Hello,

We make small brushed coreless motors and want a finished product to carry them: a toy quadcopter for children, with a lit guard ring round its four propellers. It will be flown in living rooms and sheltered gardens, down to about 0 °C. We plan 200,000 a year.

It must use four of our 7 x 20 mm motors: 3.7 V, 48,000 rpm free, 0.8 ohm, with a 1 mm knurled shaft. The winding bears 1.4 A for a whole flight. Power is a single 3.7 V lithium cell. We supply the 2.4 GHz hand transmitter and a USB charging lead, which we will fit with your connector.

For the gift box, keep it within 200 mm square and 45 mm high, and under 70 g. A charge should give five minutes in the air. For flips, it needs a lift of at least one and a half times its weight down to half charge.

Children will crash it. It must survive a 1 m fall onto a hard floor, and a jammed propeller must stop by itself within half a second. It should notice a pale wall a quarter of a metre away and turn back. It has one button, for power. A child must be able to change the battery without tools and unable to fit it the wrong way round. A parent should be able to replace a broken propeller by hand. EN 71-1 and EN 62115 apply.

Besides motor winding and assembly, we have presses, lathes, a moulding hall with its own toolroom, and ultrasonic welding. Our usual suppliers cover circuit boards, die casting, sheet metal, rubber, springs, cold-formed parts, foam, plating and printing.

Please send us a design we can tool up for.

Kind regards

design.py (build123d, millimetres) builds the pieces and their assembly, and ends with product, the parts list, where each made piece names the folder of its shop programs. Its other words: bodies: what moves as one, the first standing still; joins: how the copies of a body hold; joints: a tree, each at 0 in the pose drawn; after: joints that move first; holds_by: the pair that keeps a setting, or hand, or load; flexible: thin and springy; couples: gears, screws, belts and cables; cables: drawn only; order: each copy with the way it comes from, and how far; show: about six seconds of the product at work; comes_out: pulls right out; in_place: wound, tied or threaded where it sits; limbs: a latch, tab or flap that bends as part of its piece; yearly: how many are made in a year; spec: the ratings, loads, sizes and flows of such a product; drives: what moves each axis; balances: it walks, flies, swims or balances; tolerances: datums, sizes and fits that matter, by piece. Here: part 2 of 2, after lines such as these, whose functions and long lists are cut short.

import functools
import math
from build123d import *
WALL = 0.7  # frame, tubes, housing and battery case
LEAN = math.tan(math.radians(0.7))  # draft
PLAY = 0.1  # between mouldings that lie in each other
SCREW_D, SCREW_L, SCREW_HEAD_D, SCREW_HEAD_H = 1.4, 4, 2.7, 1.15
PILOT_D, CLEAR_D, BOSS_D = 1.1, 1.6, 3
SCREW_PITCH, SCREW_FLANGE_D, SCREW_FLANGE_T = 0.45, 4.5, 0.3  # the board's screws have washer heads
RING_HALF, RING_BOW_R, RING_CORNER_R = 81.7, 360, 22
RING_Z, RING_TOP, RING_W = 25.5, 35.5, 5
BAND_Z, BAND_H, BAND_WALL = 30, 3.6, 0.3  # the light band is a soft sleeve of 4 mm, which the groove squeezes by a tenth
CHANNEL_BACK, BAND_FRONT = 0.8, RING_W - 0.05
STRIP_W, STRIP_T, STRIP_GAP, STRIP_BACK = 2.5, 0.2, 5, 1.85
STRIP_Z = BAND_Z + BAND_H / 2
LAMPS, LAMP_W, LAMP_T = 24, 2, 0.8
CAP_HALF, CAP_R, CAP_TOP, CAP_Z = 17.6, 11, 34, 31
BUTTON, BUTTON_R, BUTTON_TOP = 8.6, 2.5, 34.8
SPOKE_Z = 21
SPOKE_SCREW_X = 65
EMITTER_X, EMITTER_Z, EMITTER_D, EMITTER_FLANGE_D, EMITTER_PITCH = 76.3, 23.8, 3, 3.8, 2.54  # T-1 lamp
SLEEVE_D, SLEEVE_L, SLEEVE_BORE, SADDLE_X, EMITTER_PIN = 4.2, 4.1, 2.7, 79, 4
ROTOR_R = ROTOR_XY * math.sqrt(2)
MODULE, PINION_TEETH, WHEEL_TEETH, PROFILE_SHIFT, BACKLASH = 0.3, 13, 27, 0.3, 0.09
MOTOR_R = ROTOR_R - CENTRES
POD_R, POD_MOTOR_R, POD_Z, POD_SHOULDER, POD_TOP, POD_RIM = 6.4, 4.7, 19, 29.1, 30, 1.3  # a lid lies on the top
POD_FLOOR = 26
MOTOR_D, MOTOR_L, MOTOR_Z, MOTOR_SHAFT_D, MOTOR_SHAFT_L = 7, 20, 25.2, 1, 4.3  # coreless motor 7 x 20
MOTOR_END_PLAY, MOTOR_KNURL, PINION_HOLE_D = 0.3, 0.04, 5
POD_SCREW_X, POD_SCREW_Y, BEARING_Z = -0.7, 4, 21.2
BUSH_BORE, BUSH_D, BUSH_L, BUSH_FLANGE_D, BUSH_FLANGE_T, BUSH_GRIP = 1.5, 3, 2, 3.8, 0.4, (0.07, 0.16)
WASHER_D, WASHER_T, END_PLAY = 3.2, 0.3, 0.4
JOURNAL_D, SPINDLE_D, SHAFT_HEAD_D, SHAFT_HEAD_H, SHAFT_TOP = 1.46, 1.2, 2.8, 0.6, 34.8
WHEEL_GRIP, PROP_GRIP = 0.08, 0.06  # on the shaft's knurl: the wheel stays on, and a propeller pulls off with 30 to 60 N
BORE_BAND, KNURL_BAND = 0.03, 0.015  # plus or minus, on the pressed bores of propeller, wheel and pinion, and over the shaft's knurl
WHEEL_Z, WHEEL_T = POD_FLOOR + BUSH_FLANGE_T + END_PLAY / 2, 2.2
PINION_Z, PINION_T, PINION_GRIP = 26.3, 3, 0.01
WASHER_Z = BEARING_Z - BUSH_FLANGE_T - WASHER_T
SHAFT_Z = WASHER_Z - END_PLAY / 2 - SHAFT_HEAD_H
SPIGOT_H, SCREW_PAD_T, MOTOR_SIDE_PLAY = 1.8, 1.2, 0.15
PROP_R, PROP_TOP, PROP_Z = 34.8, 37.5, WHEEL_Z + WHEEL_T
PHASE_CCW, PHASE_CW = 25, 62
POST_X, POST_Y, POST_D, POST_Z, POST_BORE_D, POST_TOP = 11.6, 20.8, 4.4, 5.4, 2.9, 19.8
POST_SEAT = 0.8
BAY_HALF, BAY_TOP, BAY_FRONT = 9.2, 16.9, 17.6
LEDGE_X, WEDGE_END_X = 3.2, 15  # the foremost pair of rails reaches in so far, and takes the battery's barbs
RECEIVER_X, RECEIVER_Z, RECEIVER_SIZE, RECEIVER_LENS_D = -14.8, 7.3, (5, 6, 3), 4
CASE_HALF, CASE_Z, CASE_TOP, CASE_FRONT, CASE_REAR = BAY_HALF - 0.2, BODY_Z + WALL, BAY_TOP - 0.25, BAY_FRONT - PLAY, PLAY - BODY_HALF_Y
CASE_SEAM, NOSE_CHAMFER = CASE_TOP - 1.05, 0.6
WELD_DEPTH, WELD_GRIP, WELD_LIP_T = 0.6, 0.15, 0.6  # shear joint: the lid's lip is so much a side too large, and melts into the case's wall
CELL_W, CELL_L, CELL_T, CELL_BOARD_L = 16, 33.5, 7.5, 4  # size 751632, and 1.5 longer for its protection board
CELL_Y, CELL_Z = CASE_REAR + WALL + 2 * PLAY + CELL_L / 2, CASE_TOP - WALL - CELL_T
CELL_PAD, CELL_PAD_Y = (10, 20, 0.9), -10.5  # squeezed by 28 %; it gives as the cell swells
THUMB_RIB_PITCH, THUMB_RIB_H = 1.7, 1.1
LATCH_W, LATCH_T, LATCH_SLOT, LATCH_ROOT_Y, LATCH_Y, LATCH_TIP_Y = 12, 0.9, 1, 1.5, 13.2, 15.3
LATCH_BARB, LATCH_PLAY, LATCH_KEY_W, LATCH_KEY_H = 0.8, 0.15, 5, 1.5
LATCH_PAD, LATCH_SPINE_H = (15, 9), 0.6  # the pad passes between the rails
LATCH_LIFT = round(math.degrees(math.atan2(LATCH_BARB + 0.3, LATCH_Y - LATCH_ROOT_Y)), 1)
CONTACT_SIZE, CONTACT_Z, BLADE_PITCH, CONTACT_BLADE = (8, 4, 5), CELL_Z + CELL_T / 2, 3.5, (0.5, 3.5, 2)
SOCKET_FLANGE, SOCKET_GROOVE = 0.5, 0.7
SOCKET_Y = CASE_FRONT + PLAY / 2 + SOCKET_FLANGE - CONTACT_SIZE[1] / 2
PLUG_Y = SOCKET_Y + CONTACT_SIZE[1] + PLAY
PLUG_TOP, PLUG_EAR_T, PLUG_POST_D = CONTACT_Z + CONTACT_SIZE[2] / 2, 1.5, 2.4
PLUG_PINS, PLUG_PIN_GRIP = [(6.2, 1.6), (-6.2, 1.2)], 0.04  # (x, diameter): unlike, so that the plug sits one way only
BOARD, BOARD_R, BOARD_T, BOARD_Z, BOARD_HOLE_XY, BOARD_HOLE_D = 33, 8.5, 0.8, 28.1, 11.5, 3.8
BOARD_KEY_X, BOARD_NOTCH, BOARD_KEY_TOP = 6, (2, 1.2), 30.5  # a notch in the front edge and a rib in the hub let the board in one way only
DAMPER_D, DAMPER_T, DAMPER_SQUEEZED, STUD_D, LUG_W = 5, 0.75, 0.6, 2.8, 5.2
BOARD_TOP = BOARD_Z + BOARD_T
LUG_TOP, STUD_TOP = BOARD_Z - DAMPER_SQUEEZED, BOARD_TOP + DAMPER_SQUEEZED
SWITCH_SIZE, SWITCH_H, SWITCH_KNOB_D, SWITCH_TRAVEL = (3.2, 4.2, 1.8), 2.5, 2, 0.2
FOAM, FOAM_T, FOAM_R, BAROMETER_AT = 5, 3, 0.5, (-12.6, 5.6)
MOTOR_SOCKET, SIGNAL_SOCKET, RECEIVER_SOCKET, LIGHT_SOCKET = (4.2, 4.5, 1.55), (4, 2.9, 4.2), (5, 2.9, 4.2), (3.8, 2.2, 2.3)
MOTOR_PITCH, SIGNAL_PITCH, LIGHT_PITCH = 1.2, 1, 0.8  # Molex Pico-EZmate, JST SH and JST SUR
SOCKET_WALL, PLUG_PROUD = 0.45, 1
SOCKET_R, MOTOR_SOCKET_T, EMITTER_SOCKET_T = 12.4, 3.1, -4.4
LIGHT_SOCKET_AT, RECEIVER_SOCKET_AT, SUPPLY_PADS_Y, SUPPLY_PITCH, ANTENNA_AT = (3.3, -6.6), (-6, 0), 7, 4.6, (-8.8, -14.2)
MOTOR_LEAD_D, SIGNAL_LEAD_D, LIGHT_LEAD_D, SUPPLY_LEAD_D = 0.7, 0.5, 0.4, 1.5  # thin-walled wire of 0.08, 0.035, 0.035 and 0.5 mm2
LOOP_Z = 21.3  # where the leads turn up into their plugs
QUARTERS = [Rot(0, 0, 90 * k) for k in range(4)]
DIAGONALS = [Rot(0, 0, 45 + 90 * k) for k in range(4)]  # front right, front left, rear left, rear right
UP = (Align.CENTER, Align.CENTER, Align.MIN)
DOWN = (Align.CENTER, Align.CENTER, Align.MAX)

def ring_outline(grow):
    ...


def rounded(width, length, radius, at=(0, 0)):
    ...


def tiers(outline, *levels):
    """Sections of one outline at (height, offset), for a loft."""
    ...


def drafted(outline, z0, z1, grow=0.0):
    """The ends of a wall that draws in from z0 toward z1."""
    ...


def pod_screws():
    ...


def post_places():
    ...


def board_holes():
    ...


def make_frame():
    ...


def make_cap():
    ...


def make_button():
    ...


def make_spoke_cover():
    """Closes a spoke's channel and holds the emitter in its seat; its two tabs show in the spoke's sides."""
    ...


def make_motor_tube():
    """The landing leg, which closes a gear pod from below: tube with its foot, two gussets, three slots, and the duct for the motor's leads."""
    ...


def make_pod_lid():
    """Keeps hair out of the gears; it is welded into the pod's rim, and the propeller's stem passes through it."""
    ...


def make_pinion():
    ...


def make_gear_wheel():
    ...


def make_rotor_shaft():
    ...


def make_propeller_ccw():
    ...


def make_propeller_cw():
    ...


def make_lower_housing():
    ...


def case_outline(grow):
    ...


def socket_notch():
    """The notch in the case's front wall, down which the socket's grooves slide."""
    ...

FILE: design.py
def make_battery_case():
    floor, (notch, sill), shoulder = CASE_Z + WALL, socket_notch(), CELL_Y + CELL_L / 2 - CELL_BOARD_L
    with BuildPart() as case:
        loft(drafted(case_outline, CASE_SEAM, CASE_Z), ruled=True)
        loft(drafted(case_outline, CASE_SEAM, floor, -WALL), ruled=True, mode=Mode.SUBTRACT)
        # the nose's lower edge is chamfered, and filled behind
        nose = CASE_FRONT - LEAN * (CASE_SEAM - CASE_Z)
        with BuildSketch(Plane.YZ), Locations((nose - WALL + PLAY, floor - PLAY)):
            Polygon((0, 0), (0, NOSE_CHAMFER), (-NOSE_CHAMFER, 0), align=None)
        extrude(amount=CASE_HALF - WALL - 0.3, both=True)
        with BuildSketch(Plane.YZ), Locations((nose - NOSE_CHAMFER, CASE_Z)):
            Polygon((0, 0), (1, 0), (1, 1), align=None)
        extrude(amount=CASE_HALF, both=True, mode=Mode.SUBTRACT)
        loft(drafted(notch, CASE_SEAM, sill), ruled=True, mode=Mode.SUBTRACT)
        # two ribs stop the cell's shoulders, so that a crash doesn't load the socket's tails
        for side in (1, -1):
            loft(drafted(rounded(1.3, WALL, 0, (side * (CASE_HALF - WALL - 0.5), shoulder + 2 * PLAY + WALL / 2)), floor, CASE_SEAM - 2 * WELD_DEPTH, 0.04), ruled=True)
        # the latch: a tongue with a spine and a pad under its root, a barb at each side of its tip, and a ribbed key between them
        with BuildSketch(Plane.YZ):
            top = CASE_Z + LATCH_T  # but under the cell's shoulder, where the tongue needs room to rise
            Polygon((LATCH_ROOT_Y - 2, floor), (LATCH_TIP_Y, floor), (LATCH_TIP_Y, top), (shoulder + 1, top), (shoulder, top - PLAY), (LATCH_ROOT_Y, top), align=None)
        extrude(amount=LATCH_W / 2, both=True)
        with BuildSketch(Plane.XY.offset(CASE_Z)):
            with Locations((0, LATCH_ROOT_Y)):
                Rectangle(LATCH_KEY_W, LATCH_TIP_Y - LATCH_ROOT_Y, align=(Align.CENTER, Align.MIN))
                Rectangle(*LATCH_PAD, align=(Align.CENTER, Align.MAX))
        extrude(amount=-LATCH_SPINE_H)
        with BuildSketch(Plane.XY.offset(CASE_Z)), Locations((0, LATCH_ROOT_Y)):
            Rectangle(LATCH_W + 2 * LATCH_SLOT, LATCH_TIP_Y - LATCH_ROOT_Y + LATCH_SLOT, align=(Align.CENTER, Align.MIN))
            Rectangle(LATCH_W, LATCH_TIP_Y - LATCH_ROOT_Y, align=(Align.CENTER, Align.MIN), mode=Mode.SUBTRACT)
        extrude(amount=LATCH_T, mode=Mode.SUBTRACT)
        for x in (LEDGE_X, -LATCH_W / 2):
            with BuildSketch(Plane.YZ.offset(x)):
                Polygon((LATCH_Y, CASE_Z), (LATCH_Y, CASE_Z - LATCH_BARB), (LATCH_Y + 0.4, CASE_Z - LATCH_BARB), (LATCH_TIP_Y, CASE_Z), align=None)
            extrude(amount=LATCH_W / 2 - LEDGE_X)
        with Locations((0, LATCH_TIP_Y - WALL / 2 - THUMB_RIB_PITCH, CASE_Z)), GridLocations(0, THUMB_RIB_PITCH, 1, 3):
            Box(LATCH_KEY_W, WALL, LATCH_KEY_H, align=DOWN)
        # ribs for the thumb under the rear end; they strike the first rails if the battery is offered back to front
        with Locations((0, CASE_REAR + 1.5 + THUMB_RIB_PITCH, CASE_Z)), GridLocations(0, THUMB_RIB_PITCH, 1, 3):
            Box(2 * CASE_HALF - 0.4, WALL, THUMB_RIB_H, align=DOWN)
    return case.part


def make_battery_lid():
    ceiling, lip = CASE_TOP - WALL, WELD_GRIP - WALL
    with BuildPart() as lid:
        loft(tiers(case_outline, (CASE_SEAM, 0), (CASE_TOP - 0.35, -0.3), (CASE_TOP, -0.9)), ruled=True)
        # the lip of the shear joint, as moulded, with a lead-in; it leaves room for the cell's rear end
        loft(tiers(case_outline, (CASE_SEAM, lip), (CASE_SEAM - WELD_DEPTH + 0.2, lip), (CASE_SEAM - WELD_DEPTH, lip - 0.2)), ruled=True)
        loft(tiers(case_outline, (CASE_SEAM - WELD_DEPTH, lip - WELD_LIP_T), (ceiling, lip - WELD_LIP_T - 0.01)), ruled=True, mode=Mode.SUBTRACT)
        with Locations((0, CASE_REAR + WALL, ceiling)):
            Box(CELL_W - 0.4, 2, 2, align=(Align.CENTER, Align.MIN, Align.MAX), mode=Mode.SUBTRACT)
        with Locations((0, CASE_REAR, CASE_SEAM)):
            Box(CELL_W - 0.4, 2, 2, align=(Align.CENTER, Align.MIN, Align.MAX), mode=Mode.SUBTRACT)
        # a tab fills the notch over the socket, and holds it down
        with Locations((0, CASE_FRONT - WALL / 2, CASE_SEAM)):
            Box(CONTACT_SIZE[0] - 2 * SOCKET_GROOVE, WALL, CASE_SEAM - PLUG_TOP - PLAY, align=DOWN)
    return lid.part


def make_cell_pad():
    with BuildPart() as pad:
        with BuildSketch():
            RectangleRounded(*CELL_PAD[:2], FOAM_R)
        extrude(amount=CELL_PAD[2])
    return pad.part


# ---------------------------------------------------------------- board and soft parts


def make_flight_board():
    with BuildPart() as board:
        with BuildSketch():
            RectangleRounded(BOARD, BOARD, BOARD_R)
            with Locations(*board_holes()):
                Circle(BOARD_HOLE_D / 2, mode=Mode.SUBTRACT)
            with Locations((BOARD_KEY_X, BOARD / 2)):
                SlotOverall(2 * BOARD_NOTCH[1], BOARD_NOTCH[0], rotation=90, mode=Mode.SUBTRACT)
        extrude(amount=BOARD_T)
    return board.part


def make_board_damper():  # a grommet
    with BuildPart() as damper:
        Cylinder(BOARD_HOLE_D / 2, BOARD_T + 2 * DAMPER_T, align=UP)
        with Locations((0, 0, 0), (0, 0, DAMPER_T + BOARD_T)):
            Cylinder(DAMPER_D / 2, DAMPER_T, align=UP)
        Cylinder(STUD_D / 2, BOARD_T + 2 * DAMPER_T, align=UP, mode=Mode.SUBTRACT)
    return damper.part


def make_emitter_sleeve():
    with BuildPart() as sleeve:
        Cylinder(SLEEVE_D / 2, SLEEVE_L, align=UP)
        Box(SLEEVE_D / 2, SLEEVE_D, SLEEVE_L, align=(Align.MIN, Align.CENTER, Align.MIN))  # a flat foot, which lies on the spoke cover
        Cylinder(SLEEVE_BORE / 2, SLEEVE_L, align=UP, mode=Mode.SUBTRACT)
    return sleeve.part


def make_barometer_foam():
    with BuildPart() as foam:
        with BuildSketch():
            RectangleRounded(FOAM, FOAM, FOAM_R)
        extrude(amount=FOAM_T)
    return foam.part




def make_screw():
    with BuildPart() as screw:
        with BuildSketch(Plane.XZ):
            Polygon((0, -SCREW_L), (0.15, -SCREW_L), (SCREW_D / 2, 1.1 - SCREW_L), (SCREW_D / 2, 0), (SCREW_HEAD_D / 2, 0), (SCREW_HEAD_D / 2, 0.65), (0.95, SCREW_HEAD_H), (0, SCREW_HEAD_H), align=None)
        revolve(axis=Axis.Z)
        with Locations((0, 0, SCREW_HEAD_H)), PolarLocations(0, 2, 0, 180):
            Box(1.5, 0.35, 0.7, align=DOWN, mode=Mode.SUBTRACT)
    return screw.part


def make_board_screw():
    with BuildPart() as screw:
        add(make_screw())
        Cylinder(SCREW_FLANGE_D / 2, SCREW_FLANGE_T, align=UP)
    return screw.part


def make_bush():
    with BuildPart() as bush:
        Cylinder(BUSH_D / 2, BUSH_L - BUSH_FLANGE_T, align=DOWN)
        chamfer(bush.edges().sort_by(Axis.Z)[0], 0.15)
        Cylinder(BUSH_FLANGE_D / 2, BUSH_FLANGE_T, align=UP)
        Hole(BUSH_BORE / 2)
    return bush.part


def make_thrust_washer():
    with BuildPart() as washer:
        Cylinder(WASHER_D / 2, WASHER_T, align=UP)
        Hole(CLEAR_D / 2)
    return washer.part


def make_motor_can():
    with BuildPart() as can:
        Cylinder(MOTOR_D / 2, MOTOR_L, align=DOWN)
        fillet(can.edges().group_by(Axis.Z)[-1], 0.4)
        Cylinder(1.25, 0.5, align=UP)
        with Locations((0, 0, -MOTOR_L)):
            Cylinder(MOTOR_D / 2 - 0.5, 0.4, align=UP, mode=Mode.SUBTRACT)
        with Locations((0, 0, 0.5)):
            Hole(MOTOR_SHAFT_D / 2 + 0.03, MOTOR_L - 1.5)
    return can.part


def make_motor_shaft():
    with BuildPart() as shaft:
        with Locations((0, 0, MOTOR_SHAFT_L)):
            Cylinder(MOTOR_SHAFT_D / 2, MOTOR_SHAFT_L + MOTOR_L - 3, align=DOWN)
        chamfer(shaft.edges().group_by(Axis.Z)[-1], 0.1)
        with Locations((0, 0, MOTOR_SHAFT_L - 0.5)), PolarLocations(MOTOR_SHAFT_D / 2 - MOTOR_KNURL, 8):
            Cylinder(2 * MOTOR_KNURL, PINION_T - 0.6, align=DOWN)  # straight knurl
    return shaft.part


def make_light_band():
    """The sleeve as it lies in the groove, squeezed to an oval; its ends leave a gap over the front spoke."""
    middle, deep = (CHANNEL_BACK + BAND_FRONT) / 2, BAND_FRONT - CHANNEL_BACK
    path = Pos(0, 0, STRIP_Z) * ring_outline(middle).wire()
    with BuildPart() as band:
        with BuildSketch(Plane(path @ 0, x_dir=(path % 0).cross(Vector(0, 0, 1)), z_dir=path % 0)):
            SlotOverall(deep, BAND_H)
            SlotOverall(deep - 2 * BAND_WALL, BAND_H - 2 * BAND_WALL, mode=Mode.SUBTRACT)
        sweep(path=path)
        with Locations((0, RING_HALF + middle, STRIP_Z)):
            Box(STRIP_GAP, 2 * RING_W, 2 * BAND_H, mode=Mode.SUBTRACT)
    return band.part


def make_light_strip():
    with BuildPart() as strip:
        with BuildSketch(Plane.XY.offset(STRIP_Z - STRIP_W / 2)):
            add(ring_outline(STRIP_BACK + STRIP_T))
            add(ring_outline(STRIP_BACK), mode=Mode.SUBTRACT)
            with Locations((0, RING_HALF)):
                Rectangle(STRIP_GAP, 2 * RING_W, mode=Mode.SUBTRACT)
        extrude(amount=STRIP_W)
        track = ring_outline(STRIP_BACK + (STRIP_T + LAMP_T) / 2).wire()
        start = track.param_at_point((0, RING_HALF + STRIP_BACK + (STRIP_T + LAMP_T) / 2, 0))
        spots = [(start + (k + 0.5) / LAMPS) % 1 for k in range(LAMPS)]
        with Locations(*[Plane(track @ u + Vector(0, 0, STRIP_Z), x_dir=track % u, z_dir=(0, 0, 1)) for u in spots]):
            Box(LAMP_W, LAMP_T, LAMP_W)
    return strip.part


def make_emitter():
    with BuildPart() as emitter:
        Cylinder(EMITTER_FLANGE_D / 2, 1, align=UP)
        Cylinder(EMITTER_D / 2, 5.1, align=UP)
        fillet(emitter.edges().sort_by(Axis.Z)[-1], EMITTER_D / 2 - 0.1)
        with GridLocations(0, EMITTER_PITCH, 1, 2):
            Box(0.45, 0.45, EMITTER_PIN, align=DOWN)
    return emitter.part


def make_receiver():
    with BuildPart() as receiver:
        Box(*RECEIVER_SIZE, align=UP)
        Cylinder(RECEIVER_LENS_D / 2, 1.9, align=DOWN)
        fillet(receiver.edges().sort_by(Axis.Z)[0], 1.6)
    return receiver.part


def make_switch_body():
    with BuildPart() as body:
        Box(*SWITCH_SIZE, align=UP)
        with Locations((0, 0, SWITCH_SIZE[2])):
            Hole(SWITCH_KNOB_D / 2 + 0.05, 0.8 + SWITCH_TRAVEL)
    return body.part


def make_switch_plunger():
    with BuildPart() as plunger:
        with Locations((0, 0, SWITCH_H)):
            Cylinder(SWITCH_KNOB_D / 2, SWITCH_H - SWITCH_SIZE[2] + 0.8, align=DOWN)
    return plunger.part


def socket(size):
    """Hangs under the board; a slot in one wall takes the plug's key."""
    width, depth, height = size
    with BuildPart() as body:
        Box(depth, width, height, align=DOWN)
        with Locations((0, 0, -height)):
            Box(depth - 2 * SOCKET_WALL, width - 2 * SOCKET_WALL, height - 1, align=UP, mode=Mode.SUBTRACT)
            with Locations((depth / 2, 0, 0)):
                Box(2 * SOCKET_WALL + 0.2, 1.1, height / 2, align=UP, mode=Mode.SUBTRACT)
    return body.part


def plug(size):
    width, depth, height = size
    with BuildPart() as body:
        with Locations((0, 0, -height)):
            Box(depth - 2 * SOCKET_WALL + 0.02, width - 2 * SOCKET_WALL + 0.02, height - 1, align=UP)
            Box(depth - 0.4, width + 0.4, PLUG_PROUD, align=DOWN)
            with Locations((depth / 2 - SOCKET_WALL, 0, 0)):
                Box(0.5, 1, height / 2 - 0.2, align=UP)
    return body.part


def make_motor_socket():
    """A low tray under the board: the plug is pressed in from below, and its leads leave by the open end, toward +x."""
    width, depth, height = MOTOR_SOCKET
    with BuildPart() as body:
        Box(depth, width, height, align=DOWN)
        with Locations((depth / 2, 0, -height)):
            Box(depth - 1, width - 2 * SOCKET_WALL, height - 0.3, align=(Align.MAX, Align.CENTER, Align.MIN), mode=Mode.SUBTRACT)
            with Locations((-1.5, 0, 0)):
                Box(1.1, width, height / 2, align=UP, mode=Mode.SUBTRACT)
    return body.part


def make_motor_plug():
    width, depth, height = MOTOR_SOCKET
    with BuildPart() as body:
        with Locations((depth / 2, 0, -height)):
            Box(depth - 1, width - 2 * SOCKET_WALL + 0.02, height - 0.3, align=(Align.MAX, Align.CENTER, Align.MIN))
            with Locations((-1.5, 0, 0)):
                Box(1, width, height / 2 - 0.1, align=UP)  # its keys
    return body.part


def make_light_socket():
    return socket(LIGHT_SOCKET)


def make_light_plug():
    return plug(LIGHT_SOCKET)


def make_signal_socket():
    return socket(SIGNAL_SOCKET)


def make_signal_plug():
    return plug(SIGNAL_SOCKET)


def make_receiver_socket():
    return socket(RECEIVER_SOCKET)


def make_receiver_plug():
    return plug(RECEIVER_SOCKET)


def make_cell():
    with BuildPart() as cell:
        with Locations((0, -CELL_BOARD_L / 2, 0)):
            Box(CELL_W, CELL_L - CELL_BOARD_L, CELL_T, align=UP)
        fillet(cell.edges().filter_by(Axis.Y), 1.8)
        with Locations((0, (CELL_L - CELL_BOARD_L) / 2, CELL_T / 2)):
            Box(CELL_W - 2, CELL_BOARD_L, 4)  # protection board under tape
    return cell.part


def contact_blades(y):
    """Places of the plus and the minus blade."""
    return [Pos(BLADE_PITCH / 2, y), Pos(-BLADE_PITCH / 2, y) * Rot(0, 90, 0)]


def make_battery_socket():
    """Its grooves, on three sides only, straddle the case's wall; its two tails are soldered to the cell's protection board."""
    (width, depth, height), (thick, long, high) = CONTACT_SIZE, CONTACT_BLADE
    tail = SOCKET_Y - depth / 2 - (CELL_Y + CELL_L / 2)
    with BuildPart() as body:
        Box(*CONTACT_SIZE)
        with BuildSketch(Plane.XZ.offset(SOCKET_FLANGE - depth / 2)):
            Rectangle(width, height)
            with Locations((0, SOCKET_GROOVE)):
                Rectangle(width - 2 * SOCKET_GROOVE, height, mode=Mode.SUBTRACT)
        extrude(amount=WALL + 2 * PLAY, mode=Mode.SUBTRACT)
        with Locations(*contact_blades(depth / 2)):
            Box(thick, 2 * long + 0.2, high + 0.3, mode=Mode.SUBTRACT)
        with Locations(*contact_blades(-(depth + tail) / 2)):
            Box(thick, tail, high)
    return body.part


def make_battery_plug():
    """Hangs by its two ears on the frame's pins."""
    with BuildPart() as body:
        Box(*CONTACT_SIZE)
        with Locations(*contact_blades(-(CONTACT_SIZE[1] + CONTACT_BLADE[1]) / 2)):
            Box(*CONTACT_BLADE)
        chamfer(body.edges().group_by(Axis.Y)[0], 0.15)
        with BuildSketch(Plane.XY.offset(CONTACT_SIZE[2] / 2)):
            SlotCenterToCenter(PLUG_PINS[0][0] - PLUG_PINS[1][0], 3)
            for x, pin in PLUG_PINS:
                with Locations((x, 0)):
                    Circle((pin - PLUG_PIN_GRIP) / 2, mode=Mode.SUBTRACT)
        extrude(amount=-PLUG_EAR_T)
    return body.part


# ---------------------------------------------------------------- places and leads

PODS = [d * Pos(ROTOR_R, 0) for d in DIAGONALS]
MOTORS = [d * Pos(MOTOR_R, 0) for d in DIAGONALS]
MOTOR_SOCKETS = [q * Pos(SOCKET_R, MOTOR_SOCKET_T, BOARD_Z) * Rot(0, 0, 90) for q in QUARTERS]
SIGNAL_SOCKETS = [q * Pos(SOCKET_R, EMITTER_SOCKET_T, BOARD_Z) for q in QUARTERS]
LIGHT_SOCKET_PLACE = Pos(*LIGHT_SOCKET_AT, BOARD_Z)
RECEIVER_SOCKET_PLACE = Pos(*RECEIVER_SOCKET_AT, BOARD_Z) * Rot(0, 0, 180)
OUTWARD, FLIP = Rot(0, 90, 0), Rot(180, 0, 0)


def at(place, x=0.0, y=0.0, z=0.0):
    return [round(v, 3) for v in (place * Pos(x, y, z)).position]


def lead(d, colour, corners, body="frame"):
    """A wire through its corners, each rounded to a little over three diameters."""
    points = [Vector(p) for p in corners]
    ways = [(b - a).normalized() for a, b in zip(points, points[1:])]
    through = [(points[0], ways[0])]
    for corner, before, after in zip(points[1:], ways, ways[1:]):
        back = max(3.15 * d * math.tan(math.radians(before.get_angle(after)) / 2), 0.8)
        if (corner - before * back - through[-1][0]).length > 0.3:
            through.append((corner - before * back, before))
        through.append((corner + after * back, after))
    if (points[-1] - through[-1][0]).length < 0.3:
        through.pop()
    through.append((points[-1], ways[-1]))
    return {"d": d, "finish": f"{colour} plastic", "through": [[body, [round(v, 3) for v in p], [round(v, 3) for v in w]] for p, w in through]}


def lead_y(number, pitch, leads=2):
    """Where a lead lies across its socket; the board's pads follow this too."""
    return (number - (leads + 1) / 2) * pitch


def into_plug(place, size, y, low):
    x, y, _ = at(place, 0, y)
    return [(x, y, low), (x, y, BOARD_Z - size[2] - PLUG_PROUD)]


def motor_leads(k):
    """Out of the motor's rear cap, up the slot and the duct, outside the pod's wall, and along the arm.
    Seen from above a motor turns against its rotor: CW propellers have CCW motors (white plus, black minus), CCW propellers CW motors (red plus, blue minus)."""
    rear, climb, rise, level, wires = MOTOR_Z - MOTOR_L + 0.4, MOTOR_R - MOTOR_D / 2 - 0.5, MOTOR_R - POD_MOTOR_R - 0.9, 22.2, []
    for number, colour in enumerate(("red", "blue") if k % 2 else ("white", "black"), 1):
        run = [(MOTOR_R + 0.5, rear), (MOTOR_R + 0.5, rear - 2.25), (climb, rear - 2.25), (climb, 15.8), (rise, 18.6), (rise, level), (19.2 - 0.8 * number, level)]
        plug = [(5.4, level), (5.4, BOARD_Z - 0.95), (MOTOR_SOCKET[1] / 2, BOARD_Z - 0.95)]
        along_arm = [at(DIAGONALS[k], x, lead_y(number, MOTOR_LEAD_D), z) for x, z in run]
        wires.append(lead(MOTOR_LEAD_D, colour, along_arm + [at(MOTOR_SOCKETS[k], x, lead_y(number, MOTOR_PITCH), z - BOARD_Z) for x, z in plug]))
    return wires


def emitter_leads(k):
    """Red joins the anode to VBAT, through the resistor that the emitters share."""
    wires = []
    for number, colour in enumerate(("red", "black"), 1):
        run = [(EMITTER_X - EMITTER_PIN, EMITTER_PITCH / 2, EMITTER_Z), (71, EMITTER_PITCH / 2, EMITTER_Z), (SPOKE_SCREW_X + 2.5, 2.3, 22.8), (SPOKE_SCREW_X - 5, 2.3, 22.8), (30, 0.5, 22.8), (18, 0.5, 22.8)]
        low = LOOP_Z - 0.8 * (2 - number)
        along_spoke = [at(QUARTERS[k], x, lead_y(number, 2 * y), z) for x, y, z in [*run, (SOCKET_R, 0.5, low)]]
        wires.append(lead(SIGNAL_LEAD_D, colour, along_spoke + into_plug(SIGNAL_SOCKETS[k], SIGNAL_SOCKET, lead_y(number, SIGNAL_PITCH), low)))
    return wires


def light_leads():
    """From the strip's end down through the ring's lip, over the front emitter and along that spoke."""
    wires, face = [], RING_HALF + STRIP_BACK + STRIP_T + LIGHT_LEAD_D / 2
    for number, colour in enumerate(("red", "black"), 1):
        side = lead_y(number, 2)
        run = [(-STRIP_GAP / 2, face, STRIP_Z + 0.6 * side), (0.3 * side, face, STRIP_Z + 0.6 * side), (0.3 * side, face, 26.4), (0.3 * side, 74, 26.4), (2.3 * side, SPOKE_SCREW_X + 3, 25.6),
               (2.3 * side, SPOKE_SCREW_X - 5, 25.2), (0.3 * side, 30, 24.4), (0.3 * side, 4, 24.4), (0.3 * side, LIGHT_SOCKET_AT[1] + lead_y(number, LIGHT_PITCH), LOOP_Z + 2)]
        wires.append(lead(LIGHT_LEAD_D, colour, run + into_plug(LIGHT_SOCKET_PLACE, LIGHT_SOCKET, lead_y(number, LIGHT_PITCH), LOOP_Z + 2)))
    return wires


def receiver_leads():
    """Supply, ground and signal: up between the jaws, and over the battery's tunnel."""
    wires, level = [], BAY_TOP + WALL + 1.8
    for number, colour in enumerate(("red", "black", "white"), 1):
        plug = into_plug(RECEIVER_SOCKET_PLACE, RECEIVER_SOCKET, lead_y(number, SIGNAL_PITCH, 3), level)
        wires.append(lead(SIGNAL_LEAD_D, colour, [(RECEIVER_X + 1, plug[0][1], z) for z in (RECEIVER_Z + RECEIVER_SIZE[2], level)] + plug))
    return wires


def supply_leads():
    """Soldered to the plug and into the board before it is fitted; both hang on the frame, so they need no loop."""
    level = PLUG_TOP + 3.2 * SUPPLY_LEAD_D
    return [lead(SUPPLY_LEAD_D, colour, [(side * BLADE_PITCH / 2, PLUG_Y - 0.5, z) for z in (PLUG_TOP, level)] + [(side * SUPPLY_PITCH / 2, SUPPLY_PADS_Y, z) for z in (level, BOARD_Z)])
            for side, colour in ((1, "red"), (-1, "black"))]


def antenna():
    """A quarter wave of wire, laid round under the cap."""
    return lead(0.6, "grey", [(*ANTENNA_AT, BOARD_TOP), (*ANTENNA_AT, CAP_Z + 0.2), (9, -15, CAP_Z + 0.2), (15, -9, CAP_Z + 0.2), (15, -6, CAP_Z + 0.2)])


if __name__ == "__main__":
    cover, tube, pod_lid, pinion, wheel, shaft = make_spoke_cover(), make_motor_tube(), make_pod_lid(), make_pinion(), make_gear_wheel(), make_rotor_shaft()
    clockwise, anticlockwise, damper, sleeve = make_propeller_cw(), make_propeller_ccw(), make_board_damper(), make_emitter_sleeve()
    screw, bush, washer, can, motor_shaft, emitter = make_screw(), make_bush(), make_thrust_washer(), make_motor_can(), make_motor_shaft(), make_emitter()
    motor_socket, motor_plug, signal_socket, signal_plug, board_screw = make_motor_socket(), make_motor_plug(), make_signal_socket(), make_signal_plug(), make_board_screw()
    assembly = Compound(children=[
        Location() * make_frame(),  # Frame-1
        Location() * make_cap(),  # Cap-1
        Location() * make_button(),  # Power button-1
        Location() * make_lower_housing(),  # Lower housing-1
        Location() * make_light_strip(),  # Light strip-1
        Location() * make_light_band(),  # Light band-1
        *[q * cover for q in QUARTERS],  # Spoke cover
        *[q * Pos(EMITTER_X, 0, EMITTER_Z) * OUTWARD * emitter for q in QUARTERS],  # Infrared emitter
        *[q * Pos(EMITTER_X + 1, 0, EMITTER_Z) * OUTWARD * sleeve for q in QUARTERS],  # Emitter sleeve
        *[p * tube for p in PODS],  # Motor tube
        *[p * pod_lid for p in PODS],  # Pod lid
        *[m * Pos(0, 0, MOTOR_Z) * can for m in MOTORS],  # Motor can
        *[m * Pos(0, 0, MOTOR_Z) * motor_shaft for m in MOTORS],  # Motor shaft
        *[m * Pos(0, 0, PINION_Z) * pinion for m in MOTORS],  # Pinion
        *[p * Pos(0, 0, POD_FLOOR) * bush for p in PODS],  # Bush
        *[p * Pos(0, 0, BEARING_Z) * FLIP * bush for p in PODS],  # Bush
        *[p * Pos(0, 0, WASHER_Z) * washer for p in PODS],  # Thrust washer
        *[p * Pos(0, 0, SHAFT_Z) * shaft for p in PODS],  # Rotor shaft
        *[p * Pos(0, 0, WHEEL_Z) * wheel for p in PODS],  # Gear wheel
        *[Pos(p.position) * Rot(0, 0, PHASE_CW) * clockwise for p in PODS[::2]],  # Propeller CW
        *[Pos(p.position) * Rot(0, 0, PHASE_CCW) * anticlockwise for p in PODS[1::2]],  # Propeller CCW
        *[Pos(x, y, BOARD_Z - DAMPER_T) * damper for x, y in board_holes()],  # Board damper
        Pos(0, 0, BOARD_Z) * make_flight_board(),  # Flight board-1
        Pos(0, 0, BOARD_TOP) * make_switch_body(),  # Switch body-1
        Pos(0, 0, BOARD_TOP) * make_switch_plunger(),  # Switch plunger-1
        Pos(*BAROMETER_AT, BOARD_TOP) * make_barometer_foam(),  # Barometer foam-1
        *[p * motor_socket for p in MOTOR_SOCKETS],  # Motor socket
        *[p * motor_plug for p in MOTOR_SOCKETS],  # Motor plug
        *[p * signal_socket for p in SIGNAL_SOCKETS],  # Signal socket
        *[p * signal_plug for p in SIGNAL_SOCKETS],  # Signal plug
        LIGHT_SOCKET_PLACE * make_light_socket(),  # Light socket-1
        LIGHT_SOCKET_PLACE * make_light_plug(),  # Light plug-1
        RECEIVER_SOCKET_PLACE * make_receiver_socket(),  # Receiver socket-1
        RECEIVER_SOCKET_PLACE * make_receiver_plug(),  # Receiver plug-1
        Pos(RECEIVER_X, 0, RECEIVER_Z) * make_receiver(),  # Infrared receiver-1
        Pos(0, PLUG_Y, CONTACT_Z) * make_battery_plug(),  # Battery plug-1
        Location() * make_battery_case(),  # Battery case-1
        Location() * make_battery_lid(),  # Battery lid-1
        Pos(0, CELL_Y, CELL_Z) * make_cell(),  # Battery cell-1
        Pos(0, CELL_PAD_Y, CELL_Z - CELL_PAD[2]) * make_cell_pad(),  # Cell pad-1
        Pos(0, SOCKET_Y, CONTACT_Z) * make_battery_socket(),  # Battery socket-1
        *[p * Pos(x, y, POD_Z - SCREW_PAD_T) * FLIP * screw for p in PODS for x, y in pod_screws()],  # Screw
        *[q * Pos(SPOKE_SCREW_X, 0, SPOKE_Z) * FLIP * screw for q in QUARTERS],  # Screw
        *[Pos(x, y, POST_TOP - POST_SEAT) * FLIP * screw for x, y in post_places()],  # Screw
        *[Pos(x, y, STUD_TOP) * board_screw for x, y in board_holes()],  # Board screw
    ])


def copies(name, first=1, last=4):
    return [f"{name}-{n}" for n in range(first, last + 1)]


RED, ABOVE, BELOW = "#d81e24 plastic", [0, 0, 1], [0, 0, -1]
CORNERS = ["front right", "front left", "rear left", "rear right"]
PROPELLERS = ["Propeller CW-1", "Propeller CCW-1", "Propeller CW-2", "Propeller CCW-2"]
CONNECTORS = (("Motor", 4), ("Signal", 4), ("Light", 1), ("Receiver", 1))
SOCKETS, PLUGS = ([name for kind, count in CONNECTORS for name in copies(f"{kind} {half}", 1, count)] for half in ("socket", "plug"))
SPINS = [BELOW, ABOVE, BELOW, ABOVE]
MOTOR = "coreless motor 7 x 20, shaft 1 with a straight knurl, 3.7 V, 48000 rpm, 0.8 ohm"
SWITCH = "tactile switch 4.2 x 3.2 x 2.5, surface mount, 1.6 N"
LIGHTS = "flexible LED strip 2.5 x 0.2 mm in a milky TPE sleeve 4 x 0.3 of 90 Shore A, 24 colour-cycling LEDs, 3.7 V 0.4 W"
# The blades have a pitch of 27 degrees at the kink and 13 at the tip, and 5 % of camber: their thrust coefficient is about 0.23.
# With 3.7 V at its motor a rotor turns 13,300 rpm on 2.6 mN m and 2.05 A, and lifts 0.32 N; a full cell gives that to one rotor at a time.
# The supply has 0.055 ohm and each channel 0.1: all four together reach 12,800 rpm on a full cell and 12,000 at half charge, and lift 1.9 and 1.7 times the weight.
# It hovers at 9,300 rpm on 1.3 mN m and 1.05 A. The controller holds each motor to 2.9 A, which gives 3.7 mN m, and stops one that stays there for 0.3 s.
# The winding bears 1.4 A for a whole flight, which gives 1.8 mN m; full throttle is for climbs and flips.
ROTOR_RPM, LASTING_TORQUE, STEP_TORQUE = 13300, 0.0018, 0.0037


def spin(turns):
    return {f"{corner} rotor": 360 * turns for corner in CORNERS}


def held_to(band, diameter, z):
    """The tolerance of a bore or shank on its piece's own axis."""
    return {"features": [{"at": [0, 0, round(z, 3)], "d": round(diameter, 3), "size": [-band, band]}]}


# The hand transmitter and the battery's USB charging lead are products of their own and are left out
product = {
    "name": "Toy quadcopter with LED guard ring",
    "yearly": 200000,
    "balances": True,  # in flight, by its inertial sensor; at rest it stands on four feet
    "pieces": {
        "Frame": {"folder": "frame", "material": "PP", "finish": RED},  # impact copolymer
        "Cap": {"folder": "cap", "material": "PP", "finish": RED},  # impact copolymer
        "Power button": {"folder": "button", "material": "PP", "finish": RED},  # impact copolymer
        "Lower housing": {"folder": "lower_housing", "material": "PP", "finish": RED},  # impact copolymer
        "Spoke cover": {"folder": "spoke_cover", "material": "PP", "finish": RED},  # impact copolymer
        "Motor tube": {"folder": "motor_tube", "material": "PP", "finish": RED},  # impact copolymer
        "Pod lid": {"folder": "pod_lid", "material": "PP", "finish": RED},  # impact copolymer
        "Propeller CW": {"folder": "propeller_cw", "material": "PP", "finish": "#2e2e30 plastic"},  # impact copolymer
        "Propeller CCW": {"folder": "propeller_ccw", "material": "PP", "finish": "#2e2e30 plastic"},  # impact copolymer
        "Pinion": {"folder": "pinion", "material": "acetal (POM)", "finish": "white plastic"},
        "Gear wheel": {"folder": "gear_wheel", "material": "PA6", "finish": "white plastic"},
        "Rotor shaft": {"folder": "rotor_shaft", "material": "stainless steel 304", "finish": "stainless steel"},
        "Flight board": {"folder": "flight_board", "material": "FR4", "finish": "green"},
        "Board damper": {"folder": "board_damper", "material": "silicone", "finish": "black rubber"},
        "Emitter sleeve": {"folder": "emitter_sleeve", "material": "silicone", "finish": "black rubber"},
        "Barometer foam": {"folder": "barometer_foam", "material": "foam", "finish": "black foam"},
        "Battery case": {"folder": "battery_case", "material": "PP", "finish": RED},  # impact copolymer
        "Battery lid": {"folder": "battery_lid", "material": "PP", "finish": RED},  # impact copolymer
        "Cell pad": {"folder": "cell_pad", "material": "foam", "finish": "black foam"},
        "Motor can": {"bought": MOTOR, "material": "steel, nickel plated", "finish": "nickel", "grams": 3.31},
        "Motor shaft": {"bought": MOTOR, "material": "stainless steel", "finish": "steel", "grams": 0.18},
        "Bush": {"bought": "flanged sintered bush 1.5 x 3 x 2, flange 3.8 x 0.4", "material": "sintered bronze SINT-A50, oil-soaked", "finish": "bronze", "grams": 0.08},
        "Thrust washer": {"bought": "nylon washer 1.6 x 3.2 x 0.3", "material": "PA6", "finish": "white plastic", "grams": 0.002},
        "Light band": {"bought": LIGHTS, "material": "TPE", "finish": "milky white plastic", "grams": 1.85, "flexible": True},

        "Light strip": {"bought": LIGHTS, "material": "polyimide circuit", "finish": "white plastic", "grams": 1.1, "flexible": True},
        "Infrared emitter": {"bought": "infrared LED 3 mm, 940 nm, 30 mW/sr at 100 mA, 200 mA pulsed, 0.16 W", "material": "epoxy", "finish": "clear", "grams": 0.08},
        "Infrared receiver": {"bought": "infrared receiver 38 kHz, 3 V, threshold 0.25 mW/m2", "material": "epoxy", "finish": "black plastic", "grams": 0.2},
        "Switch body": {"bought": SWITCH, "material": "pa6", "finish": "black plastic", "grams": 0.05},
        "Switch plunger": {"bought": SWITCH, "material": "pom", "finish": "grey plastic", "grams": 0.007},
        "Motor socket": {"bought": "low board socket 1.2 mm pitch, 2 pins, keyed, 3 A", "material": "PA6", "finish": "ivory plastic", "grams": 0.04},
        "Motor plug": {"bought": "low crimp plug 1.2 mm pitch, 2 pins, keyed, 3 A", "material": "PA6", "finish": "white plastic", "grams": 0.03},
        "Signal socket": {"bought": "board socket 1 mm pitch, 2 pins, keyed, 1 A", "material": "PA6", "finish": "ivory plastic", "grams": 0.06},
        "Signal plug": {"bought": "crimp plug 1 mm pitch, 2 pins, keyed, 1 A", "material": "PA6", "finish": "white plastic", "grams": 0.03},
        "Light socket": {"bought": "board socket 0.8 mm pitch, 2 pins, keyed, 0.5 A", "material": "PA6", "finish": "ivory plastic", "grams": 0.03},
        "Light plug": {"bought": "wire plug 0.8 mm pitch, 2 pins, keyed, 0.5 A", "material": "PA6", "finish": "white plastic", "grams": 0.02},
        "Receiver socket": {"bought": "board socket 1 mm pitch, 3 pins, keyed, 1 A", "material": "PA6", "finish": "ivory plastic", "grams": 0.07},
        "Receiver plug": {"bought": "crimp plug 1 mm pitch, 3 pins, keyed, 1 A", "material": "PA6", "finish": "white plastic", "grams": 0.04},
        "Battery cell": {"bought": "lithium polymer pouch cell 751632, 3.7 V, 0.32 Ah, 40 C, with 15 A protection board and thermistor", "material": "foil pouch, lithium polymer", "finish": "silver foil", "grams": 7.8},
        "Battery socket": {"bought": "blade connector socket, 2 poles, keyed, with solder tails, 15 A", "material": "PA6", "finish": "black plastic", "grams": 0.25},
        "Battery plug": {"bought": "blade connector plug, 2 poles, keyed, with mounting ears, 15 A", "material": "PA6", "finish": "black plastic", "grams": 0.31},
        "Screw": {"bought": f"TAPPING {SCREW_D}x{SCREW_L}"},
        "Board screw": {"bought": f"washer-head tapping screw {SCREW_D} x {SCREW_L}, head {SCREW_FLANGE_D}", "material": "steel, zinc plated", "finish": "zinc steel", "grams": 0.1,
                        "threads": [{"male": True, "d": SCREW_D, "pitch": -SCREW_PITCH, "from": [0, 0, 0], "to": [0, 0, -SCREW_L]}]},
    },
    "bodies": {
        "frame": ["Frame-1"],
        **{f"{c} rotor": [f"Rotor shaft-{n}", f"Gear wheel-{n}", PROPELLERS[n - 1]] for n, c in enumerate(CORNERS, 1)},
        **{f"{c} armature": [f"Motor shaft-{n}", f"Pinion-{n}"] for n, c in enumerate(CORNERS, 1)},
        "button": ["Power button-1", "Switch plunger-1"],
        "battery": ["Battery case-1", "Battery lid-1", "Battery cell-1", "Cell pad-1", "Battery socket-1"],
    },
    "joins": [
        *[["Frame-1", bush, "press"] for bush in copies("Bush", 1, 8)],
        *[["Frame-1", can, "press"] for can in copies("Motor can")],
        *[[f"Motor shaft-{n}", f"Pinion-{n}", "press"] for n in range(1, 5)],
        *[[f"Rotor shaft-{n}", piece, "press"] for n in range(1, 5) for piece in (f"Gear wheel-{n}", PROPELLERS[n - 1])],  # on a rolled knurl, drawn smooth
        *[[f"Infrared emitter-{n}", f"Emitter sleeve-{n}", "press"] for n in range(1, 5)],
        *[["Flight board-1", part, "solder"] for part in ["Switch body-1", *SOCKETS]],
        # the plugs have friction locks, which a fingernail pulls apart
        *[[f"{kind} socket-{n}", f"{kind} plug-{n}", "press"] for kind, count in CONNECTORS for n in range(1, count + 1)],
        ["Flight board-1", "Barometer foam-1", "glue"],  # at its rim only: its middle bulges over the sensor and leaves the port open
        ["Frame-1", "Cap-1", "snap"],
        ["Frame-1", "Battery plug-1", "press"],
        ["Battery cell-1", "Battery socket-1", "solder"],
        ["Battery cell-1", "Cell pad-1", "glue"],
        ["Battery case-1", "Battery lid-1", "weld"],  # ultrasonic, in a shear joint
        *[["Frame-1", lid, "weld"] for lid in copies("Pod lid")],  # likewise
    ],
    "tolerances": {
        **{f"Propeller {hand}": held_to(BORE_BAND, SPINDLE_D - PROP_GRIP, (PROP_Z + SHAFT_TOP) / 2) for hand in ("CW", "CCW")},
        "Gear wheel": held_to(BORE_BAND, SPINDLE_D - WHEEL_GRIP, WHEEL_T / 2),
        "Pinion": held_to(BORE_BAND, MOTOR_SHAFT_D - PINION_GRIP, PINION_T / 2),
        "Rotor shaft": held_to(KNURL_BAND, SPINDLE_D, PROP_Z - SHAFT_Z),
    },
    "joints": [
        *[{"name": f"{c} rotor", "type": "hinge", "on": "frame", "moves": f"{c} rotor", "at": at(p, z=WHEEL_Z), "axis": way} for c, p, way in zip(CORNERS, PODS, SPINS)],
        *[{"name": f"{c} motor", "type": "hinge", "on": "frame", "moves": f"{c} armature", "at": at(m, z=MOTOR_Z), "axis": way} for c, m, way in zip(CORNERS, MOTORS, SPINS)],
        # the button only rests on the switch's plunger, and can float up to the cap
        {"name": "power button", "type": "slide", "on": "frame", "moves": "button", "at": [0, 0, BUTTON_TOP], "axis": BELOW, "range": [0, SWITCH_TRAVEL], "holds_by": ["Switch plunger-1", "Switch body-1"]},
        {"name": "battery", "type": "slide", "on": "frame", "moves": "battery", "at": [0, 0, CONTACT_Z], "axis": [0, -1, 0], "range": [0, 44], "comes_out": True,
         "after": {"battery latch": LATCH_LIFT}, "holds_by": ["battery latch", "Lower housing-1"]},
    ],
    "limbs": [{"name": "battery latch", "of": "Battery case-1", "box": [[-LATCH_W / 2 - 0.3, LATCH_ROOT_Y, CASE_Z - LATCH_KEY_H - 0.3], [LATCH_W / 2 + 0.3, LATCH_TIP_Y + 0.3, CASE_Z + LATCH_T + 0.3]],
               "at": [0, LATCH_ROOT_Y, CASE_Z + LATCH_T / 2], "axis": [1, 0, 0], "range": [0, LATCH_LIFT]}],
    "couples": [{"follows": f"{c} motor", "drive": f"{c} rotor", "ratio": -WHEEL_TEETH / PINION_TEETH, "between": [f"Pinion-{n}", f"Gear wheel-{n}"]} for n, c in enumerate(CORNERS, 1)],
    "drives": [{"joint": f"{c} rotor", "by": [f"Motor can-{n}", f"Motor shaft-{n}"], "rated": LASTING_TORQUE, "peak": STEP_TORQUE, "speed": 6 * ROTOR_RPM, "brake": False} for n, c in enumerate(CORNERS, 1)],
    # Rails: VBAT, 3.7 V from the cell (12.8 A) through the blade connector (15 A), two leads of 0.5 mm2 and J1: 2.9 A in hover, 7.9 A at full throttle, 11.9 A at the peak.
    # +3V0 from the regulator U5, 0.1 A.
    # Motors 1 to 4, 2.9 A each at the peak: low-side MOSFETs Q1 to Q4 (5 A) with flyback diodes, sockets J2 to J5 (3 A), two leads of 0.08 mm2 under each arm.
    # Under each MOSFET a shunt of 20 milliohm goes to an analogue input of U1, which limits the current and stops a jammed rotor.
    # Light strip, 0.11 A: MOSFET Q5, socket J10, which takes no other plug, a pair of leads in the front spoke.
    # Infrared emitters, 100 mA in bursts of 38 kHz, one at a time: from VBAT through R5, transistors Q6 to Q9 (0.5 A), sockets J6 to J9, a pair of leads in each spoke.
    # Infrared receiver: transistor Q10 in its supply, socket J11, three leads. Inertial sensor U3, barometer U4 and radio U2 are on the board.
    # Power button: SW1 on the wake-up pin of U1, which cuts the motors, the lights and the receiver; pull-downs hold the gates off.
    # Switched off, the chips sleep and the toy draws 15 microamperes. There are no brakes and no encoders.
    "cables": [*[wire for k in range(4) for wire in motor_leads(k) + emitter_leads(k)], *light_leads(), *receiver_leads(), *supply_leads(), antenna()],
    "order": [
        {"put": ["Frame-1"]},
        {"put": copies("Bush"), "from": ABOVE, "travel": 15},
        {"put": copies("Bush", 5, 8), "from": BELOW, "travel": 10},
        *[step for n in range(1, 5) for step in (
            {"group": f"shaft {n}", "steps": [{"put": [f"Rotor shaft-{n}"]}, {"put": [f"Thrust washer-{n}"], "from": ABOVE, "travel": 16}]},
            {"put": [f"@shaft {n}"], "from": BELOW, "travel": 20})],
        {"put": copies("Gear wheel"), "from": ABOVE, "travel": 15},
        {"put": copies("Pod lid"), "from": ABOVE, "travel": 15},
        *[step for n in range(1, 5) for step in (
            {"group": f"motor {n}", "steps": [{"put": [f"Motor can-{n}", f"Motor shaft-{n}"]}, {"put": [f"Pinion-{n}"], "from": ABOVE, "travel": 6}]},
            {"put": [f"@motor {n}"], "from": BELOW, "travel": 15})],
        {"put": copies("Motor tube"), "from": BELOW, "travel": 20},
        {"put": copies("Screw", 1, 8), "from": BELOW, "travel": 25},
        {"put": ["Light band-1", "Light strip-1"], "in_place": "wound"},  # a roller presses the sleeved strip past the keepers, once round the ring
        *[step for n, q in enumerate(QUARTERS, 1) for step in (
            {"group": f"emitter {n}", "steps": [{"put": [f"Infrared emitter-{n}"]}, {"put": [f"Emitter sleeve-{n}"], "from": at(q, 1), "travel": 6}]},
            {"put": [f"@emitter {n}"], "from": BELOW, "travel": 10})],
        {"put": copies("Spoke cover"), "from": BELOW, "travel": 10},
        {"put": copies("Screw", 9, 12), "from": BELOW, "travel": 10},
        {"group": "board", "steps": [
            {"put": ["Flight board-1"]},
            {"put": ["Switch body-1", "Switch plunger-1"], "from": ABOVE, "travel": 5},
            {"put": SOCKETS, "from": BELOW, "travel": 5},
            {"put": ["Barometer foam-1", *copies("Board damper")], "from": ABOVE, "travel": 5}]},
        {"put": ["@board"], "from": ABOVE, "travel": 15},
        {"put": copies("Board screw"), "from": ABOVE, "travel": 12},
        {"put": ["Battery plug-1", "Infrared receiver-1"], "from": BELOW, "travel": 6},
        {"put": PLUGS, "from": BELOW, "travel": 12},
        {"put": ["Lower housing-1"], "from": BELOW, "travel": 28},  # no lead goes to it
        {"put": copies("Screw", 13, 16), "from": BELOW, "travel": 22},
        {"put": ["Power button-1"], "from": ABOVE, "travel": 8},
        {"put": ["Cap-1"], "from": ABOVE, "travel": 14},
        {"put": PROPELLERS, "from": ABOVE, "travel": 12},
        {"group": "battery", "steps": [
            {"put": ["Battery case-1"]},
            {"group": "cell", "steps": [{"put": ["Battery cell-1"]}, {"put": ["Battery socket-1"], "from": [0, 1, 0], "travel": 4}, {"put": ["Cell pad-1"], "from": BELOW, "travel": 4}]},
            {"put": ["@cell"], "from": ABOVE, "travel": 12},
            {"put": ["Battery lid-1"], "from": ABOVE, "travel": 6}]},
        {"put": ["@battery"], "from": [0, -1, 0], "travel": 44},
    ],
    "show": [
        {"move": {"power button": SWITCH_TRAVEL}, "seconds": 0.4},
        {"move": {"power button": 0}, "light": True, "seconds": 0.4},
        {"move": spin(1), "light": True, "seconds": 1.4},
        {"move": spin(10), "light": True, "seconds": 3.8, "steady": True},
    ],
    "spec": {"grams": 55, "size": [2 * (RING_HALF + RING_W), 2 * (RING_HALF + RING_W), PROP_TOP], "volts": 3.7, "watts": 10, "run_hours": 0.085, "use": "toy", "drop_mm": 1000},
}
